Hello,

We sell furniture for small flats. Many of our customers keep records and loose papers along the same wall, and we have nothing that holds both. Please design a free-standing bookcase with drawers, with the look of pale natural wood. It is a mid-priced product, and we expect to sell about 1,000 a year.

It should hold three rows of 12-inch records, whose sleeves are 315 mm square. Each row is at least 300 mm long and weighs up to 24 kg. Users should be able to change the heights in the upper part without tools, and the shelf supports should not show. A loaded shelf may sag 1 mm at most. It must not tip when 80 N presses on its front edge, or come forward with a book.

Papers are A4, sorted into four lots, each in its own drawer with up to 2.5 kg. A full drawer should need no more than 25 N to pull, anywhere in its travel, and show at least 180 mm of its inside. It must stop by itself against a 150 N pull, and its handle must stand 80 N pressed down.

The whole may be 800 mm wide, 420 mm deep and 1,050 mm high, and weigh 22 kg empty. It stands close to a wall, over a skirting 20 mm thick and 150 mm high, with 150 mm clear below for cleaning. For delivery no side may exceed 850 mm; customers finish it by hand.

People push furniture about, so a foot must take 120 N sideways, and it must not mark a wooden floor. One person must be able to fix the piece to the wall once it stands in place, and the fixing must hold a 150 N forward pull at the top edge. Homes are heated, at 30 to 65 % humidity.

Kind regards

# The design

**Three rows of records and four drawers in 800 mm**

The records set the layout.

| Layout | Size at the brief's limits | Result |
|---|---|---|
| Everything side by side | 3 × 300 = 900 mm before the drawers | wider than 800 |
| Everything stacked | 3 × 315 + 150 below = 1,095 mm before the drawers | higher than 1,050 |
| Two by two | two openings of 342 mm and three 12 mm panels = 720 mm | fits |

So the case is 720 mm square, with a divider and two shelves. The openings are 342 mm square, 27 mm more than a sleeve, and 330 mm deep. The lower right one takes the drawers.

**Thin panels that stay flat**

Solid beech 342 mm deep would move about 6 mm between a dry winter and a damp summer (0.3 % per point of moisture × 6 points × 342). That would break its joints to any piece lying along the depth. Beech-veneered plywood avoids this.

Twelve millimetres is stiff enough for the shelves. A shelf with 24 kg sags 5 × 235 × 339³ / (384 × 8,000 × 46,080) = 0.32 mm, and with creep about 0.32 × 1.8 = 0.6 mm. The joints need the thickness: 9 mm blind holes leave 3 mm of wood, and a shelf's grooved ends divide into lip, groove and lip of 4 mm each.

If the panels butted together at the corners, the plies would show and a dowel could go only 9 mm into a face. A solid beech strip 16 mm square at each corner takes dowels 12 mm deep from both panels. Their rows are staggered by 16 mm so that they don't meet. Solid lippings cover the front edges.

A 4 mm back, glued into grooves and to the divider, stops racking. It also helps to carry the divider, which stands on the bottom midway between the legs.

**Shelves that move but stay put**

Fixed shelves can't be moved, and pins under a shelf show. I use concealed 3 mm wire supports in two rows of holes at 32 mm pitch. They lie in grooves in the shelf's ends.

The shelf slides on from the front and drops 0.8 mm behind the wires' rear legs. To move it, the user lifts it and draws it out. With 80 N on a front corner, 49 mm ahead of the nearest leg, the lower lip holds down the rear with at most 80 × 49 / 224 = 18 N.

**Drawers wide enough for A4**

| Guide | Effect | Result |
|---|---|---|
| Steel slides, 12.7 mm a side | 342 − 2 × (12.7 + 12) = 292.6 mm inside | an A4 sheet is 297 |
| Rails between the drawers | three 12 mm rails take 36 mm of height | shallower drawers |
| Beech runners in grooved sides | 304 mm inside, no rails | chosen |

The runner, 18 mm high, enters the 12 mm drawer side by 3.2 mm. There is 0.5 mm of play below it and 0.8 mm beside it. Its nose meets the closed end of the groove and sets the front in line.

A Euro screw through each drawer side runs in a slot in the runner and stops the drawer at 215 mm. By then 92 mm of runner is still in the groove. Backing out both screws frees the drawer.

A full drawer weighs about 33 N, so it starts with 5 to 7 N at a friction of 0.15 to 0.2. Fully out, it bears on the runners' noses and at its rear, with about 97 N in all. It then needs 15 to 20 N, or up to 24 N if the papers lie against the front. The runners and the drawers' sides and backs are waxed.

**Legs that come off, and a wall that holds**

With its legs on, the piece is 930 mm high, too much for delivery. Each oak leg therefore screws by hand into an angled M8 plate. Without legs the height is about 755 mm. The plates sit on battens set in from the case's edges, and the 13° splay brings the feet 29 mm further out each way.

Standing free and empty, the piece tips at about 19 × 9.81 × 131 / 930 = 26 N at the top. The wall fixing is therefore part of the design. A strap would leave slack, so a beech rail fills the 16 mm recess behind the back. The user drives two screws from inside the upper compartments, through 8.5 mm holes in back and rail. They sit 878 mm above the floor, so a 150 N pull at the middle of the top edge puts at most 150 × 930 / 878 = 159 N on the two together. A pull at a corner levers on the case's far rear edge and puts about 159 × 720 / 560 = 204 N on the nearer screw.

Holes of 6 mm would pass only a 5 mm screw, and on masonry the user would have to mark the wall through them and move the piece aside to plug it. Through 8.5 mm, the wall is drilled in place and takes 8 × 80 mm frame plugs with their own screws, which reach 80 − 20 = 60 mm into it. On timber, 5 × 80 mm pan-head screws do without plugs. Their heads, about 10 mm across, would overlap the holes by only 0.75 mm all round, so 15 mm washers go under them. The box is to hold two of each, which the parts list still lacks.

**What a thousand a year allows**

That volume pays for router programs and boring jigs, but not for special tooling.

| Pieces | Material | Process | What it asks |
|---|---|---|---|
| Top, bottom, sides, divider | veneered plywood, 12 mm | CNC routed, ends bored in a jig, lacquered | blind holes, grooves up to half the thickness |
| Shelves | the same | routed, three edges grooved | 4 mm lips |
| Back, drawer bottoms | plywood, 4 and 3 mm | routed, lacquered | round inside corners |
| Corner strips, lippings, battens, wall rail | beech | crosscut from stock, routed or bored, lacquered | constant sections |
| Drawer fronts | beech, 15 mm | crosscut, routed on both faces, the top one to be laser-marked, lacquered | stopped mortises with round ends |
| Drawer sides, drawer backs, runners | beech, 12, 9 and 10 mm | crosscut, routed, waxed | one runner for both walls |
| Knobs; legs | beech; oak | turned, bored, lacquered | plain tapers |

Leg plates, hanger bolts, nylon glides, shelf wires, dowels, screws, frame plugs and washers are bought in stock sizes.

**From the bottom up**

1. Glue the lippings into the panels, sand them flush and lacquer, keeping the areas to be glued later bare. Screw the runners to the divider and right side.
2. Dowel the corner strips to bottom and top. Stand the divider and sides on the bottom.
3. Slide the back down its grooves, close the case with the top, and screw the back to the divider.
4. Add the wall rail, battens, plates and legs. The legs come off again for delivery.
5. Glue each drawer round its bottom. Slide the drawers in from the lowest upward and drive the stop screws.
6. Push in the wires and slide on the shelves.

**Against the brief**

| Target | Verdict |
|---|---|
| 800 × 420 × 1,050 mm | met: 720 × 372 × 930, over the knobs |
| 22 kg | met: about 19 kg (27 dm³ of wood at 0.68 kg/dm³, 0.6 kg of fittings) |
| Three rows of records, 300 mm long | met: 342 mm each, with both shelves at their lowest level; one step up leaves 310 mm above, less than a sleeve |
| Sag of 1 mm with 24 kg | met for the shelves: 0.6 mm calculated, with creep; still to be worked out for the bottom, which also bears the divider |
| Shelves move without tools, supports hidden | met; unused holes stay visible |
| 80 N on a shelf's edge; no sliding forward | tipping met: the rear edge lifts by 1.3 mm at most; sliding to be tested, as the catch is free while the rear is lifted, and must be redrawn if the shelf slides |
| A4 papers, 2.5 kg a drawer | met for size, with sheets lying crosswise; load to be tested |
| Pull of 25 N | to be tested: up to 24 N calculated, more if the wax wears off; past 25 N the runners need a slippery facing that lasts |
| 180 mm of the inside shown | met: 199 mm |
| 150 N against the stop | to be tested: each stop screw holds in only about 7 mm of beech |
| 80 N on the handle | to be tested: the knob hangs on one 3 mm screw |
| Skirting 20 × 150 mm | met: 29 mm free behind the feet, the rearmost parts at that height |
| 150 mm clear below | met: 176 mm under the leg plates |
| 850 mm for delivery | met: about 755 mm without legs |
| 120 N on a foot | to be tested: 120 × 195 / (2 × 53) = 221 N on a plate screw |
| No marks on the floor | to be tested: domed nylon glides, each with about 250 N on a small spot when the piece is full; if they dent the floor, flat swivelling ones must replace them |
| Fixed by one person, in place | met on masonry and on timber, as the wall is drilled, plugged and screwed from the front, through the holes in back and rail; missed on plasterboard between studs, where the wall is marked through the holes and the piece moved aside to plug it. A cavity plug that goes in through the rail has still to be worked out, and the model makes no room for one |
| 150 N at the top edge | to be tested, with screws and plugs to suit the wall |
| 30 to 65 % humidity | met for the drawer fronts, which swell about 1.5 mm in gaps of 2.8 mm; to be tested for battens and wall rail, glued to plywood over 70 and 60 mm across their grain |
| Mid price | not costed; pieces, bought parts and labour have still to be priced |
| Pale natural wood | met: beech, with oak legs, in their own colour |

One question to the buyer is still open: may a raised shelf cost its row of records? The right shelf is also the drawers' cover, so raising it leaves the top drawer open above. If this won't do, the case must grow taller and the drawers get a fixed cover.

The piece must not be used unfixed, as a child who climbs its drawers can tip it over. A warning that says so is to be laser-marked, under the lacquer, along the top edge of the top drawer's front, where it shows whenever that drawer is opened; it isn't in the model yet. The instructions must have the piece fixed to the wall as soon as it stands on its legs, before anything is put in.

design.py (build123d, millimetres) builds the pieces and their assembly, and ends with product, the parts list, where each made piece names the folder of its shop programs. Its other words: bodies: what moves as one, the first standing still; joins: how the copies of a body hold; joints: a tree, each at 0 in the pose drawn; stops: copies that meet at the end of a range; order: each copy with the way it comes from, and how far; show: about six seconds of the product at work; carries: the load of its use; yearly: how many are made in a year; spec: the ratings, loads, sizes and flows of such a product.

FILE: design.py
"""Cube bookcase in beech with four side-hung drawers, on splayed oak legs."""
from math import cos, radians

from build123d import *


# Case: beech-veneered plywood between solid corner strips, with solid lippings in front
WIDTH, DEPTH, HEIGHT = 720, 350, 930
T = 12
STRIP, STRIP_R = 16, 1.5
BEVEL = STRIP - T  # of the strip's inner edge, from panel to panel
LIP_R = 4
LIP = 8  # depth of the lippings
EDGE_GROOVE, EDGE_DEPTH, LIP_TONGUE, LIP_TONGUE_L = 4, 5.5, 3.8, 5  # a tongue centres each lipping on its panel
BACK_INSET = 20  # from the rear of the case to the back's inner face
BACK_T, BACK_GROOVE, BACK_PLAY, NOTCH_R = 4, 6, 0.5, 6  # the back stands in a groove
FIT = 0.3  # of glued grooves
HALF = WIDTH / 2  # the case is square
MID, UNDERSIDE = HEIGHT - HALF, HEIGHT - WIDTH
PANEL_L, DIVIDER_L = WIDTH - 2 * STRIP, WIDTH - 2 * T
OPENING = (WIDTH - 3 * T) / 2
BAY_X = (OPENING + T) / 2
BOARD_Y, BACK_Y, REAR_Y = LIP - DEPTH / 2, DEPTH / 2 - BACK_INSET, DEPTH / 2
BACK_W, BACK_NOTCH = DIVIDER_L + 2 * (BACK_GROOVE - BACK_PLAY), BEVEL + BACK_GROOVE
BACK_GROOVE_Y = BACK_Y + (BACK_T + FIT) / 2
SETBACK = 1  # of shelves and drawer fronts

# Dowels 6 x 30
DOWEL_D, DOWEL_L, DOWEL_PLAY, GLUE_ROOM = 6, 30, 0.05, 2
STRIP_BORE, FACE_BORE = 12, 9
LEVEL_DOWELS, UPRIGHT_DOWELS = (-144, -48, 48, 144), (-128, -32, 32, 128)

# Loose shelves slide onto concealed wire supports, which lie in grooves in their ends
WIRE_D, WIRE_SPAN, WIRE_BORE, PITCH = 3, 224, 9, 32  # holes for 3 mm wire supports of the 32 mm system
WIRE_IN, WIRE_OUT, WIRE_R = 8.5, 6.5, 3  # in the wall, and from the wall to the wire's middle
LEFT_WIRE, RIGHT_WIRE = -13, -25  # middle of the wire on a bay's left and right wall, offset to miss in the divider
WIRE_GROOVE, DROP, RUN_OUT = 7, 0.8, 15  # pushed home, the shelf drops behind the wire's rear leg
WIRE_Z = (EDGE_GROOVE - WIRE_D) / 2  # from the middle of the case
LEVELS = [WIRE_Z + PITCH * i for i in range(10)]
SHELF_GAP = 1.5
SHELF_W, SHELF_Y = OPENING - 2 * SHELF_GAP, (BOARD_Y + SETBACK, BACK_Y - 1)
SEAT_ENDS = [(s, y + WIRE_SPAN / 2 - WIRE_R) for s, y in ((-1, LEFT_WIRE), (1, RIGHT_WIRE))]  # side, and where its seat runs out

# Drawers
DRAWERS, FRONT_W, FRONT_H, FRONT_R = 4, 336, 82, 3
GAP = (OPENING - DRAWERS * FRONT_H) / (DRAWERS + 1)
FRONT_Y = SETBACK - DEPTH / 2
DRAWER_Z = [-T / 2 - GAP - FRONT_H / 2 - (FRONT_H + GAP) * i for i in range(DRAWERS)]  # from the middle of the case
KNOB_D, KNOB_FOOT, KNOB_L, KNOB_R = 13, 11, 23, 4
FRONT_T, WALL, REAR_T, BOX_L, BOX_H, TAIL, AIR = 15, 12, 9, 312, 64, 10, 5  # the box behind the front
GROOVE, TONGUE_L, MORTISE_DEPTH, MORTISE_R = 4, 7, 7.5, 3
FLOOR_T, FLOOR_UP = 3, 6
RUNNER_L, RUNNER_H, RUNNER_T, STOP_R = 308, 18, 10, 5
RUN_PLAY, SIDE_PLAY = 0.5, 0.8  # under each runner, and between its face and the groove's floor
RUNNER_SCREWS, SINK = (-132, 132), 2.5
TRAVEL, SLOT_L, SLOT_W, SLOT_DEPTH = 215, 224, 8, 5.5  # a screw through each side stops at the end of a slot in the runner
EURO_D, EURO_L, EURO_HEAD, EURO_PILOT = 6.3, 13, 8, 5  # blunt Euro screw 6.3 x 13
INSIDE_W = OPENING - 2 * (RUNNER_T + SIDE_PLAY - GROOVE + WALL)
HOUSED_W = INSIDE_W + 2 * GROOVE
TONGUE_T = WALL - GROOVE
TONGUE_X = (INSIDE_W + TONGUE_T) / 2
BOX_TOP = BOX_H - FRONT_H / 2
MORTISE_TOP = BOX_TOP + MORTISE_R
HOUSING = BOX_L - TAIL - REAR_T / 2  # the drawer's back, from the rear of its front
STOP = -RUNNER_L / 2 - FRONT_Y - FRONT_T  # the closed end of the runner groove, likewise
STOP_SCREW = STOP + (RUNNER_L - SLOT_L + EURO_D) / 2 + TRAVEL  # likewise
FLOOR_Z = FLOOR_UP - FRONT_H / 2
FLOOR_GROOVE = FLOOR_Z + (FLOOR_T + FIT) / 2
FLOOR_W, FLOOR_L = HOUSED_W - 2 * FIT, HOUSING - REAR_T / 2 + 2 * (GROOVE - FIT)

# Wood screws of 3, 3.5 and 4 mm: pilot, clearance hole and head
PILOT_3, CLEAR_3, HEAD_3 = 2.1, 3.2, 6
PILOT_35, CLEAR_35, HEAD_35 = 2.5, 3.8, 7
PILOT_4, CLEAR_4, HEAD_4 = 2.8, 4.5, 8
RUNNER_SCREW_L, KNOB_SCREW_L, BACK_SCREW_L, PLATE_SCREW_L, RAIL_SCREW_L = 16, 30, 20, 25, 50
KNOB_BORE, BACK_BORE = KNOB_SCREW_L - FRONT_T + 1, BACK_SCREW_L - BACK_T + 1
BACK_SCREWS = (-280, 0, 280)  # through the back into the divider

# Anti-tip fixing: a rail under the top fills the recess behind the back. With the unit in place, the user sets
# two 8 mm frame plugs, or on timber 5 mm screws with washers, from inside the upper compartments through back and rail
RAIL_L, RAIL_H, RAIL_T = 680, 60, BACK_INSET - BACK_T
WALL_HOLE, WALL_SCREWS, WALL_DROP = 8.5, (-200, 200), 40  # the drop below the top gives a drill room
FIXING_Z = DIVIDER_L / 2 - WALL_DROP  # of the wall screws and the rail's own screw, from the middle of the case
RAIL_BORE = RAIL_SCREW_L - RAIL_T - BACK_T + 1

# Legs, splayed along the diagonals, on two cross battens
LEG_TOP, LEG_FOOT, FOOT_R, SPLAY = 43, 27, 2, 13
LEG_X, LEG_Y = 283, 102  # where the legs' axes meet the battens
BATTEN_L, BATTEN_W, BATTEN_T, BATTEN_BEVEL = 300, 70, 15, 5
GLIDE_D, GLIDE_T, DOME_R = 22, 6, 18  # the dome stands on the floor at any turn of the leg
STEM_HOLE, STEM_GRIP, STEM_L, STEM_BORE = 5, 0.1, 12, 14  # the glide's ribbed stem is knocked into the foot
PLATE_W, PLATE_T, PLATE_R, PLATE_PITCH = 60, 2.5, 5, 46  # angled leg plate M8
BOSS_D, BOSS_H, COLLAR_D, COLLAR_H = 48, 14, 13, 10  # its slanted seat and tapped collar
BOLT_D, BOLT_PITCH, BOLT_OUT, BOLT_IN = 8, 1.25, 12, 48  # hanger bolt M8 x 60
LEG_PILOT, LEG_BORE = 6, BOLT_IN + 4
PLATE_HOLES = [(u * PLATE_PITCH / 2, v * PLATE_PITCH / 2) for u in (-1, 1) for v in (-1, 1)]
SEAT = Rot(0, 0, 45) * Rot(0, -SPLAY, 0) * Pos(0, 0, -BOSS_H)
LEG_L = round((UNDERSIDE - BATTEN_T - DOME_R) / cos(radians(SPLAY)) + DOME_R - GLIDE_T - BOSS_H, 1)
LEG_SPOTS = [Pos(sx * LEG_X, sy * LEG_Y, UNDERSIDE - BATTEN_T) * Rot(0, 0, sy * (90 - 45 * sx) - 45) for sy in (-1, 1) for sx in (-1, 1)]

# Holes in the panels, which lie with their length along x and the inner face up
DIVIDER_HOLES = [(0, y) for y in UPRIGHT_DOWELS]
BATTEN_PILOTS = [(s * LEG_Y + u, v) for s in (-1, 1) for u, v in PLATE_HOLES]
PLATE_PILOTS = [(s * LEG_X + v, u) for s in (-1, 1) for u, v in BATTEN_PILOTS]
RUNNER_PILOTS = [(z, y) for y in RUNNER_SCREWS for z in DRAWER_Z]

UP = (Align.CENTER, Align.CENTER, Align.MIN)
DOWN = (Align.CENTER, Align.CENTER, Align.MAX)


def wire_holes(middle, way=1):
    """Two rows, one up and one down."""
    return [(way * z, middle + s * WIRE_SPAN / 2) for s in (1, -1) for z in LEVELS[::s]]


def board(length, y0, y1, thickness=T):
    with Locations((0, (y0 + y1) / 2)):
        Box(length, y1 - y0, thickness, align=UP)


def grooved_board(length, y0, y1):
    """A panel with the groove for its lipping in the front edge."""
    board(length, y0, y1)
    with Locations((0, y0, T / 2)):
        Box(length, 2 * EDGE_DEPTH, EDGE_GROOVE, mode=Mode.SUBTRACT)


def bore(points, d, depth, z=T):
    """Blind holes in the upper face at z, or in the underside if z is 0."""
    with Locations(*[(x, y, z) for x, y in points]):
        Cylinder(d / 2, depth, align=DOWN if z else UP, mode=Mode.SUBTRACT)


def end_holes(length, ys, taken):
    """Holes in both ends of a panel, for dowels of which so much is taken by the other piece."""
    with Locations(*[Pos(s * length / 2, y, T / 2) * Rot(0, 90 * s, 0) for s in (-1, 1) for y in ys]):
        Hole(DOWEL_D / 2, DOWEL_L - taken + GLUE_ROOM)


def groove(x, y, z, length, width, depth):
    with Locations((x, y, z)):
        Box(length, width, depth, align=DOWN if z else UP, mode=Mode.SUBTRACT)


def case_panel(dowels):
    grooved_board(PANEL_L, BOARD_Y, REAR_Y)
    groove(0, BACK_GROOVE_Y, T, PANEL_L, BACK_T + FIT, BACK_GROOVE)
    end_holes(PANEL_L, dowels, STRIP_BORE)


def make_top():
    with BuildPart() as top:
        case_panel(LEVEL_DOWELS)
        bore(DIVIDER_HOLES, DOWEL_D, FACE_BORE)
    return top.part


def make_bottom():
    with BuildPart() as bottom:
        add(make_top())
        bore(PLATE_PILOTS, PILOT_4, FACE_BORE, z=0)
    return bottom.part


def make_left_side():
    with BuildPart() as side:
        case_panel(UPRIGHT_DOWELS)
        bore(wire_holes(LEFT_WIRE, way=-1), WIRE_D, WIRE_BORE)
    return side.part


def make_right_side():
    with BuildPart() as side:
        case_panel(UPRIGHT_DOWELS)
        bore(wire_holes(RIGHT_WIRE), WIRE_D, WIRE_BORE)
        bore(RUNNER_PILOTS, PILOT_3, FACE_BORE)
    return side.part


def make_divider():
    with BuildPart() as divider:
        grooved_board(DIVIDER_L, BOARD_Y, BACK_Y)
        end_holes(DIVIDER_L, UPRIGHT_DOWELS, FACE_BORE)
        bore(wire_holes(RIGHT_WIRE), WIRE_D, WIRE_BORE)
        bore(wire_holes(LEFT_WIRE), WIRE_D, WIRE_BORE, z=0)
        bore(RUNNER_PILOTS, PILOT_3, FACE_BORE, z=0)
        with Locations(*[Pos(x, BACK_Y, T / 2) * Rot(-90, 0, 0) for x in BACK_SCREWS]):
            Hole(PILOT_3 / 2, BACK_BORE)
        with Locations(Pos(FIXING_Z, BACK_Y, T / 2) * Rot(-90, 0, 0)):
            Hole(PILOT_35 / 2, RAIL_BORE)
    return divider.part


def make_shelf():
    with BuildPart() as shelf:
        grooved_board(SHELF_W, *SHELF_Y)
        lower_lip = Plane.XY.offset((T - EDGE_GROOVE) / 2)
        with BuildSketch(lower_lip), GridLocations(SHELF_W, 0, 2, 1):  # the way in for the wires
            Rectangle(2 * WIRE_GROOVE, DEPTH)
        extrude(amount=EDGE_GROOVE - DROP, mode=Mode.SUBTRACT)
        with BuildSketch(lower_lip), Locations(*[(s * (SHELF_W / 2 - WIRE_GROOVE + RUN_OUT), y - DEPTH / 2) for s, y in SEAT_ENDS]):
            SlotCenterToCenter(DEPTH, 2 * RUN_OUT, rotation=90)  # their seats
        extrude(amount=EDGE_GROOVE, mode=Mode.SUBTRACT)
    return shelf.part


def make_back():
    with BuildPart() as back:
        with BuildSketch():
            Rectangle(BACK_W, BACK_W)
            with GridLocations(BACK_W, BACK_W, 2, 2):  # notches for the corner strips
                RectangleRounded(2 * BACK_NOTCH, 2 * BACK_NOTCH, NOTCH_R, mode=Mode.SUBTRACT)
        extrude(amount=BACK_T)
        with Locations(*[(x, 0, BACK_T) for x in BACK_SCREWS]):
            CounterSinkHole(CLEAR_3 / 2, HEAD_3 / 2, counter_sink_angle=90)
        with Locations((FIXING_Z, 0)):
            Hole(CLEAR_35 / 2)
        with Locations(*[(FIXING_Z, y) for y in WALL_SCREWS]):
            Hole(WALL_HOLE / 2)
    return back.part


def make_wall_rail():
    """Lies on its glued face, with its holes on the x axis."""
    with BuildPart() as rail:
        board(RAIL_L, WALL_DROP - RAIL_H, WALL_DROP, RAIL_T)
        with Locations(*[(x, 0) for x in WALL_SCREWS]):
            Hole(WALL_HOLE / 2)
        with Locations((0, 0, RAIL_T)):
            CounterSinkHole(CLEAR_35 / 2, HEAD_35 / 2, counter_sink_angle=90)
    return rail.part


def make_corner_strip():
    with BuildPart() as strip:
        Box(DEPTH, STRIP, STRIP)
        fillet(strip.edges(), STRIP_R)
        with BuildSketch(Plane.YZ), Locations((-STRIP / 2, STRIP / 2)):
            RegularPolygon(BEVEL, 4)
        extrude(amount=DEPTH / 2, both=True, mode=Mode.SUBTRACT)
        with Locations(*[Pos(x, -STRIP / 2, (T - STRIP) / 2) * Rot(90, 0, 0) for x in LEVEL_DOWELS],
                       *[Pos(x, (STRIP - T) / 2, STRIP / 2) for x in UPRIGHT_DOWELS]):
            Hole(DOWEL_D / 2, STRIP_BORE)
    return strip.part


def make_lipping(length):
    with BuildPart() as lipping:
        Box(length, T, LIP, align=UP)
        fillet(lipping.edges().group_by(Axis.Z)[-1], LIP_R)
        Box(length, LIP_TONGUE, LIP_TONGUE_L, align=DOWN)
    return lipping.part


def make_case_lipping():
    return make_lipping(PANEL_L)


def make_divider_lipping():
    return make_lipping(DIVIDER_L)


def make_shelf_lipping():
    return make_lipping(SHELF_W)


def make_runner():
    with BuildPart() as runner:
        with BuildSketch():
            RectangleRounded(RUNNER_L, RUNNER_H, STOP_R)
        extrude(amount=RUNNER_T)
        with BuildSketch(Plane.XY.offset(RUNNER_T)):
            SlotOverall(SLOT_L, SLOT_W)
        extrude(amount=-SLOT_DEPTH, mode=Mode.SUBTRACT)
        with Locations(*[(x, 0, RUNNER_T) for x in RUNNER_SCREWS]):
            CounterSinkHole(CLEAR_3 / 2, HEAD_3 / 2 + SINK, counter_sink_angle=90)
    return runner.part


def make_drawer_front():
    """Lies on its rear face."""
    with BuildPart() as front:
        Box(FRONT_W, FRONT_H, FRONT_T, align=UP)
        fillet(front.edges().group_by(Axis.Z)[-1], FRONT_R)
        with BuildSketch(), Locations(*[(x, MORTISE_TOP - FRONT_H / 2) for x in (-TONGUE_X, TONGUE_X)]):  # open below
            RectangleRounded(TONGUE_T + FIT, FRONT_H, MORTISE_R)
        extrude(amount=MORTISE_DEPTH, mode=Mode.SUBTRACT)
        groove(0, FLOOR_GROOVE, 0, 2 * TONGUE_X, FLOOR_T + FIT, GROOVE)
        with Locations(Rot(180, 0, 0)):
            CounterSinkHole(CLEAR_3 / 2, HEAD_3 / 2, counter_sink_angle=90)
    return front.part


def make_left_drawer_side():
    """Lies on its outer face, with the tongue's shoulder at x = 0."""
    with BuildPart() as side:
        with Locations(((BOX_L - TONGUE_L) / 2, BOX_TOP - BOX_H / 2)):
            Box(BOX_L + TONGUE_L, BOX_H, WALL, align=UP)
        groove(-TONGUE_L / 2, 0, 0, TONGUE_L, FRONT_H, GROOVE)
        with BuildSketch(), Locations((STOP + BOX_L / 2, -RUN_PLAY / 2)):  # hangs on the runner by its upper wall
            RectangleRounded(BOX_L, RUNNER_H + RUN_PLAY, STOP_R)
        extrude(amount=GROOVE, mode=Mode.SUBTRACT)
        groove((BOX_L - TONGUE_L) / 2, FLOOR_GROOVE, WALL, BOX_L + TONGUE_L, FLOOR_T + FIT, GROOVE)
        groove(HOUSING, 0, WALL, REAR_T + FIT, FRONT_H, GROOVE)
        with Locations((STOP_SCREW, 0, WALL)):
            CounterSinkHole(EURO_PILOT / 2, EURO_HEAD / 2, counter_sink_angle=90)
    return side.part


def make_right_drawer_side():
    return mirror(make_left_drawer_side(), Plane.YZ)


def make_drawer_back():
    with BuildPart() as back:
        board(HOUSED_W, -FRONT_H / 2, BOX_TOP - AIR, REAR_T)
        groove(0, FLOOR_GROOVE, REAR_T, HOUSED_W, FLOOR_T + FIT, GROOVE)
    return back.part


def make_drawer_bottom():
    with BuildPart() as bottom:
        Box(FLOOR_W, FLOOR_L, FLOOR_T, align=UP)
    return bottom.part


def make_taper(near_d, far_d, length, radius, pilot, depth):
    """A turned cone that hangs from its seat at z = 0, with a pilot hole and a rounded far end."""
    with BuildPart() as taper:
        with BuildSketch(Plane.XZ) as profile:
            Polygon((0, 0), (0, -length), (far_d / 2, -length), (near_d / 2, 0), align=None)
            fillet(profile.vertices().group_by(Axis.Y)[0].sort_by(Axis.X)[-1], radius)
        revolve(axis=Axis.Z)
        Hole(pilot / 2, depth)
    return taper.part


def make_knob():
    return make_taper(KNOB_FOOT, KNOB_D, KNOB_L, KNOB_R, PILOT_3, KNOB_BORE)


def make_leg():
    with BuildPart() as leg:
        add(make_taper(LEG_TOP, LEG_FOOT, LEG_L, FOOT_R, LEG_PILOT, LEG_BORE))
        with Locations(Pos(0, 0, -LEG_L) * Rot(180, 0, 0)):
            Hole(STEM_HOLE / 2, STEM_BORE)
    return leg.part


def make_batten():
    """Lies on its glued face."""
    with BuildPart() as batten:
        Box(BATTEN_L, BATTEN_W, BATTEN_T, align=UP)
        chamfer(batten.edges().filter_by(Axis.Y).group_by(Axis.Z)[-1], BATTEN_BEVEL)
        bore(BATTEN_PILOTS, PILOT_4, BATTEN_T, z=BATTEN_T)
    return batten.part


# Bought parts
def make_round(*outline):
    """Turned about z from (radius, z) points."""
    with BuildPart() as part:
        with BuildSketch(Plane.XZ):
            Polygon((0, outline[0][1]), *outline, (0, outline[-1][1]), align=None)
        revolve(axis=Axis.Z)
    return part.part


def make_screw(d, length):
    return make_round((d, 0), (d / 2, -d / 2), (d / 2, 1.2 * d - length), (0.1, -length))


def make_hanger_bolt():
    return make_round((BOLT_D / 2, BOLT_OUT), (BOLT_D / 2, BOLT_D - BOLT_IN), (1, -BOLT_IN))


def make_stop_screw():
    return make_round((EURO_HEAD / 2, 0), (EURO_D / 2, (EURO_D - EURO_HEAD) / 2), (EURO_D / 2, 0.5 - EURO_L), (EURO_D / 2 - 0.5, -EURO_L))


def make_glide():
    with BuildPart() as glide:
        with Locations((0, 0, DOME_R - GLIDE_T)):
            Sphere(DOME_R)
        Cylinder(GLIDE_D / 2, GLIDE_T, align=DOWN, mode=Mode.INTERSECT)
        Cylinder((STEM_HOLE + STEM_GRIP) / 2, STEM_L, align=UP)
    return glide.part


def make_leg_plate():
    with BuildPart() as plate:
        with BuildSketch():
            RectangleRounded(PLATE_W, PLATE_W, PLATE_R)
        extrude(amount=-PLATE_T)
        with Locations(SEAT):
            Cylinder(BOSS_D / 2, 2 * BOSS_H, align=UP)
            with Locations((0, 0, PLATE_T)):
                Cylinder(BOSS_D / 2 - PLATE_T, 2 * BOSS_H, align=UP, mode=Mode.SUBTRACT)
            Cylinder(COLLAR_D / 2, COLLAR_H, align=UP)
            Hole(BOLT_D / 2)
        split(bisect_by=Plane.XY, keep=Keep.BOTTOM)
        with Locations(*[Pos(u, v, -PLATE_T) * Rot(180, 0, 0) for u, v in PLATE_HOLES]):
            CounterSinkHole(CLEAR_4 / 2, HEAD_4 / 2, PLATE_T, counter_sink_angle=90)
    return plate.part


def make_dowel():
    with BuildPart() as dowel:
        Cylinder((DOWEL_D - DOWEL_PLAY) / 2, DOWEL_L, align=UP)
        chamfer(dowel.edges().filter_by(GeomType.CIRCLE), 0.5)
    return dowel.part


def make_shelf_wire():
    """The wall is at x = 0."""
    y = WIRE_SPAN / 2
    with BuildPart() as wire:
        with BuildLine():
            FilletPolyline((-WIRE_IN, -y), (WIRE_OUT, -y), (WIRE_OUT, y), (-WIRE_IN, y), radius=WIRE_R)
        with BuildSketch(Plane.YZ.offset(-WIRE_IN)), Locations((-y, 0)):
            Circle(WIRE_D / 2)
        sweep()
    return wire.part


if __name__ == "__main__":
    case = Pos(0, 0, MID)
    faces_right, faces_left, faces_front, faces_rear = Rot(0, 90, 0), Rot(0, -90, 0), Rot(90, 0, 0), Rot(-90, 0, 0)
    walls = [case * Rot(0, a, 0) * Pos(0, 0, -HALF) for a in (0, 180, 90, -90)]  # bottom, top, left, right
    corners = [case * Rot(turn) * Pos(-HALF, 0, -HALF) for turn in ((0, 0, 0), (0, 0, 180), (180, 0, 0), (0, 180, 0))]
    divider = case * Pos(T / 2, 0, 0) * faces_left
    back = case * Pos(0, BACK_Y, 0) * faces_rear * Rot(0, 0, -90)
    shelves = [case * Pos(x, 0, -T / 2) for x in (-BAY_X, BAY_X)]
    nose = Pos(0, BOARD_Y, T / 2) * faces_front

    dowel_places = ([c * Pos(STRIP - STRIP_BORE, y, T / 2) * faces_right for c in corners for y in LEVEL_DOWELS]
                    + [c * Pos(T / 2, y, STRIP - STRIP_BORE) for c in corners for y in UPRIGHT_DOWELS]
                    + [w * Pos(x, y, T - FACE_BORE) for w in walls[:2] for x, y in DIVIDER_HOLES])
    wire_places = [case * Pos(x + s * OPENING / 2, y, WIRE_Z) * Rot(0, 0, 90 + 90 * s)
                   for x in (-BAY_X, BAY_X) for s, y in ((-1, LEFT_WIRE), (1, RIGHT_WIRE))]
    runners = [case * Pos(BAY_X + s * OPENING / 2, 0, z) * Rot(0, -90 * s, 90) for s in (-1, 1) for z in DRAWER_Z]
    drawers = [case * Pos(BAY_X, FRONT_Y + FRONT_T, z) for z in DRAWER_Z]

    strip, shelf, case_lipping, shelf_lipping = make_corner_strip(), make_shelf(), make_case_lipping(), make_shelf_lipping()
    front, left, right, rear = make_drawer_front(), make_left_drawer_side(), make_right_drawer_side(), make_drawer_back()
    floor, knob, runner, leg, plate = make_drawer_bottom(), make_knob(), make_runner(), make_leg(), make_leg_plate()
    batten, dowel, wire, bolt, glide = make_batten(), make_dowel(), make_shelf_wire(), make_hanger_bolt(), make_glide()
    runner_screw, knob_screw, back_screw = (make_screw(3, length) for length in (RUNNER_SCREW_L, KNOB_SCREW_L, BACK_SCREW_L))
    plate_screw, stop_screw = make_screw(4, PLATE_SCREW_L), make_stop_screw()

    assembly = Compound(children=[
        walls[0] * make_bottom(),  # Bottom-1
        walls[1] * make_top(),  # Top-1
        walls[2] * make_left_side(),  # Left side-1
        walls[3] * make_right_side(),  # Right side-1
        divider * make_divider(),  # Divider-1
        back * make_back(),  # Back-1
        *[c * Pos(STRIP / 2, 0, STRIP / 2) * Rot(0, 0, 90) * strip for c in corners],  # Corner strip
        *[w * nose * case_lipping for w in walls],  # Case lipping
        divider * nose * make_divider_lipping(),  # Divider lipping-1
        *[s * shelf for s in shelves],  # Shelf
        *[s * Pos(0, SETBACK, 0) * nose * shelf_lipping for s in shelves],  # Shelf lipping
        *[p * dowel for p in dowel_places],  # Dowel
        *[back * Pos(x, 0, BACK_T) * back_screw for x in BACK_SCREWS],  # Back screw
        back * Pos(FIXING_Z, 0, BACK_T) * Rot(0, 0, -90) * make_wall_rail(),  # Wall rail-1
        back * Pos(FIXING_Z, 0, BACK_T + RAIL_T) * make_screw(3.5, RAIL_SCREW_L),  # Rail screw-1
        *[p * wire for p in wire_places],  # Shelf wire
        *[r * runner for r in runners],  # Runner
        *[r * Pos(x, 0, RUNNER_T - SINK) * runner_screw for r in runners for x in RUNNER_SCREWS],  # Runner screw
        *[d * faces_front * front for d in drawers],  # Drawer front
        *[d * Pos(-INSIDE_W / 2 - WALL, 0, 0) * Rot(0, 90, 90) * left for d in drawers],  # Left drawer side
        *[d * Pos(INSIDE_W / 2 + WALL, 0, 0) * Rot(0, -90, -90) * right for d in drawers],  # Right drawer side
        *[d * Pos(0, HOUSING + REAR_T / 2, 0) * faces_front * rear for d in drawers],  # Drawer back
        *[d * Pos(0, (HOUSING - REAR_T / 2) / 2, FLOOR_Z) * floor for d in drawers],  # Drawer bottom
        *[d * Pos(0, -FRONT_T, 0) * faces_rear * knob for d in drawers],  # Knob
        *[d * faces_rear * knob_screw for d in drawers],  # Knob screw
        *[d * Pos(s * INSIDE_W / 2, STOP_SCREW, 0) * Rot(0, -90 * s, 0) * stop_screw for s in (-1, 1) for d in drawers],  # Stop screw
        *[Pos(x, 0, UNDERSIDE) * Rot(180, 0, 90) * batten for x in (-LEG_X, LEG_X)],  # Batten
        *[m * plate for m in LEG_SPOTS],  # Leg plate
        *[m * Pos(u, v, -PLATE_T) * Rot(180, 0, 0) * plate_screw for m in LEG_SPOTS for u, v in PLATE_HOLES],  # Plate screw
        *[m * SEAT * leg for m in LEG_SPOTS],  # Leg
        *[m * SEAT * bolt for m in LEG_SPOTS],  # Hanger bolt
        *[m * SEAT * Pos(0, 0, -LEG_L) * glide for m in LEG_SPOTS],  # Glide
    ])


def copies(name, count, first=1):
    return [f"{name}-{first + i}" for i in range(count)]


def put(names, way=None, travel=40):
    return {"put": names, "from": list(way), "travel": travel} if way else {"put": names}


def made(material, finish, *names):
    return {n: {"folder": n.lower().replace(" ", "_"), "material": material, "finish": finish} for n in names}


RIGHT, LEFT, BEHIND, AHEAD, ABOVE, BELOW = (1, 0, 0), (-1, 0, 0), (0, 1, 0), (0, -1, 0), (0, 0, 1), (0, 0, -1)
FOUR = (1, 2, 3, 4)
PANELS = ["Bottom-1", "Top-1", "Left side-1", "Right side-1"]
BOX = ["Drawer front", "Left drawer side", "Right drawer side", "Drawer back", "Drawer bottom"]
LIPPED = list(zip(copies("Case lipping", 4) + ["Divider lipping-1"] + copies("Shelf lipping", 2),
                  PANELS + ["Divider-1"] + copies("Shelf", 2)))
DOWELLED = (list(zip(copies("Corner strip", 4), ["Bottom-1", "Bottom-1", "Top-1", "Top-1"]))  # four dowels to each
            + list(zip(copies("Corner strip", 4), 2 * PANELS[2:])) + [("Bottom-1", "Divider-1"), ("Top-1", "Divider-1")])
FOOT = tuple((LEG_SPOTS[0] * SEAT * Pos(0, 0, -LEG_L)).position)
LEG_WAYS = [tuple(-Plane(spot * SEAT).z_dir) for spot in LEG_SPOTS]


def dowels(*joints):
    return [name for j in joints for name in copies("Dowel", 4, 4 * j + 1)]


def stop_screws(i):
    return [f"Stop screw-{i}", f"Stop screw-{i + DRAWERS}"]


def lipped(k):
    lipping, panel = LIPPED[k]
    return [put([panel]), put([lipping], AHEAD)]


def with_strips(k, inward):
    """The bottom or the top with its corner strips, and the dowels for the uprights."""
    return lipped(k) + [put(dowels(2 * k), LEFT), put(dowels(2 * k + 1), RIGHT),
                        put([f"Corner strip-{2 * k + 1}"], LEFT), put([f"Corner strip-{2 * k + 2}"], RIGHT),
                        put(dowels(4 + 2 * k, 5 + 2 * k, 8 + k), inward)]


def with_runners(k, first, way):
    return lipped(k) + [put(copies("Runner", 4, first), way), put(copies("Runner screw", 8, 2 * first - 1), way)]


product = {
    "name": "Cube bookcase with four drawers",
    "yearly": 1000,
    "pieces": {
        # the sheets come calibrated and faced with beech veneer; a panel and its lipping are sanded flush and lacquered as one
        **made("plywood", "beech", "Top", "Bottom", "Left side", "Right side", "Divider", "Shelf", "Back", "Drawer bottom"),
        **made("beech", "beech", "Corner strip", "Case lipping", "Divider lipping", "Shelf lipping", "Wall rail", "Batten", "Knob", BOX[0]),
        **made("beech", "waxed beech", "Runner", *BOX[1:4]),
        **made("oak", "oak", "Leg"),
        "Runner screw": {"bought": f"WOOD 3x{RUNNER_SCREW_L}"},
        "Knob screw": {"bought": f"WOOD 3x{KNOB_SCREW_L}"},
        "Back screw": {"bought": f"WOOD 3x{BACK_SCREW_L}"},
        "Plate screw": {"bought": f"WOOD 4x{PLATE_SCREW_L}"},
        "Rail screw": {"bought": f"WOOD 3.5x{RAIL_SCREW_L}"},
        "Stop screw": {"bought": "countersunk Euro screw 6.3 x 13", "material": "steel", "finish": "zinc steel", "grams": 2.4, "threads": [
            {"male": True, "d": EURO_D, "pitch": -2.2, "from": [0, 0, -1], "to": [0, 0, -EURO_L]}]},
        "Leg plate": {"bought": "angled leg plate M8, 60 x 60", "material": "steel", "finish": "zinc steel", "grams": 100, "threads": [
            {"male": False, "d": BOLT_D, "pitch": BOLT_PITCH, "from": tuple(SEAT.position), "to": tuple((SEAT * Pos(0, 0, COLLAR_H)).position)}]},
        "Dowel": {"bought": "fluted dowel 6 x 30", "material": "beech", "finish": "beech", "grams": 0.6},  # drawn without flutes
        "Shelf wire": {"bought": "concealed wire shelf support 3 x 224", "material": "spring steel", "finish": "zinc steel", "grams": 14},
        "Glide": {"bought": "domed knock-in glide 22 x 6, ribbed stem for a 5 mm hole", "material": "PA6", "finish": "dark brown plastic", "grams": 2},  # drawn without ribs
        "Hanger bolt": {"bought": "hanger bolt M8 x 60", "material": "steel", "finish": "zinc steel", "grams": 19, "threads": [
            {"male": True, "d": BOLT_D, "pitch": BOLT_PITCH, "from": [0, 0, 0], "to": [0, 0, BOLT_OUT]},
            {"male": True, "d": BOLT_D, "pitch": -3, "from": [0, 0, 0], "to": [0, 0, -BOLT_IN]}]},
    },
    "bodies": {"case": ["Bottom-1"], **{f"drawer {i}": [f"{n}-{i}" for n in BOX + ["Knob", "Knob screw"]] + stop_screws(i) for i in FOUR}},
    "joins": [
        *[[*pair, "glue"] for pair in LIPPED + DOWELLED],
        *[[name, piece, "glue"] for j, pair in enumerate(DOWELLED) for name in dowels(j) for piece in pair],
        *[["Back-1", panel, "glue"] for panel in PANELS + ["Divider-1"]],
        *[["Wall rail-1", panel, "glue"] for panel in ("Back-1", "Top-1")],
        # each wire slips into its holes, and the shelf keeps it in; a shelf is lifted and drawn out to be set at another level
        *[[f"Shelf-{i // 2 + 1}", name, "rests"] for i, name in enumerate(copies("Shelf wire", 4))],
        *[[f"{side}-{i}", f"{end}-{i}", "glue"] for i in FOUR for side in BOX[1:3] for end in ("Drawer front", "Drawer back")],
        *[[f"Drawer bottom-{i}", f"{wall}-{i}", "glue"] for i in FOUR for wall in BOX[:4]],
        *[[name, "Bottom-1", "glue"] for name in copies("Batten", 2)],
        *[[f"Glide-{i}", f"Leg-{i}", "press"] for i in FOUR],
    ],
    "joints": [{"name": f"pull {i}", "type": "slide", "on": "case", "moves": f"drawer {i}", "at": [BAY_X, FRONT_Y, MID + z],
                "axis": AHEAD, "range": [0, TRAVEL]} for i, z in zip(FOUR, DRAWER_Z)],
    "stops": [{"joint": f"pull {i}", "at": at, "between": [f"{name}-{i}", f"Runner-{i}"]}
              for i in FOUR for at, name in ((0, "Left drawer side"), (TRAVEL, "Stop screw"))],
    "order": [
        *with_strips(0, ABOVE),
        {"group": "left side", "steps": lipped(2)},
        {"group": "right side", "steps": with_runners(3, 5, LEFT)},
        {"group": "divider", "steps": with_runners(4, 1, RIGHT)},
        {"group": "top", "steps": with_strips(1, BELOW)},
        *[put([f"@{name}"], ABOVE) for name in ("divider", "left side", "right side")],
        put(["Back-1"], ABOVE, WIDTH), put(["@top"], ABOVE), put(copies("Back screw", len(BACK_SCREWS)), BEHIND),
        put(["Wall rail-1"], BEHIND), put(["Rail screw-1"], BEHIND, 60),
        put(copies("Batten", 2), BELOW), put(copies("Leg plate", 4), BELOW), put(copies("Plate screw", 16), BELOW),
        *[step for i, way in zip(FOUR, LEG_WAYS) for step in (
            {"group": f"leg {i}", "steps": [put([f"Leg-{i}"]), put([f"Hanger bolt-{i}"], [-w for w in way], 60), put([f"Glide-{i}"], way)]},
            put([f"@leg {i}"], way))],  # the bolt is screwed into the leg, and the leg into the plate
        *[step for i in FOUR[::-1] for step in (
            {"group": f"box {i}", "steps": [
                put([f"Left drawer side-{i}"]), put([f"Drawer back-{i}"], RIGHT), put([f"Drawer bottom-{i}"], AHEAD, BOX_L + 20),
                put([f"Right drawer side-{i}"], RIGHT), put([f"Drawer front-{i}"], AHEAD),
                put([f"Knob-{i}"], AHEAD), put([f"Knob screw-{i}"], BEHIND)]},
            put([f"@box {i}"], AHEAD, DEPTH),
            *[{"put": [name], "path": [[x, 0, 0], [0, 0, BOX_H], [0, -DEPTH, 0]]} for name, x in zip(stop_screws(i), (20, -20))])],
        *[put([name], way, 20) for name, way in zip(copies("Shelf wire", 4), 2 * [RIGHT, LEFT])],
        *[step for i in (1, 2) for step in (
            {"group": f"shelf {i}", "steps": lipped(4 + i)},
            {"put": [f"@shelf {i}"], "path": [[0, 0, DROP + 0.1], [0, -DEPTH - 20, 0]]})],
    ],
    "show": [{"move": {"pull 1": TRAVEL}, "seconds": 1.3},
             {"move": {"pull 1": 0}, "seconds": 1},
             {"move": {"pull 1": 50, "pull 2": 105, "pull 3": 160, "pull 4": TRAVEL}, "seconds": 2},
             {"move": {f"pull {i}": 0 for i in FOUR}, "seconds": 1.7}],
    "carries": [*[{"on": [name], "newtons": 270} for name in ("Shelf-1", "Shelf-2", "Bottom-1")],
                *[{"on": [name], "newtons": 30} for name in copies("Drawer bottom", 4)]],
    "spec": {"size": [WIDTH, DEPTH + KNOB_L - SETBACK, HEIGHT], "grams": 19000,  # the depth is over the knobs
             "loads": [{"on": "Leg-1", "newtons": 150, "way": RIGHT, "at": FOOT},  # a foot catches as the unit is pushed along
                       {"on": "Knob-1", "newtons": 100, "way": BELOW},
                       {"joint": "pull 1", "newtons": 200},  # a drawer is pulled hard against its stop
                       {"on": "Shelf lipping-1", "newtons": 100, "way": BELOW},
                       {"on": "Wall rail-1", "newtons": 200, "way": BEHIND,  # one wall screw alone holds the unit back
                        "at": [WALL_SCREWS[1], BACK_Y + BACK_T, MID + FIXING_Z]}]},
}
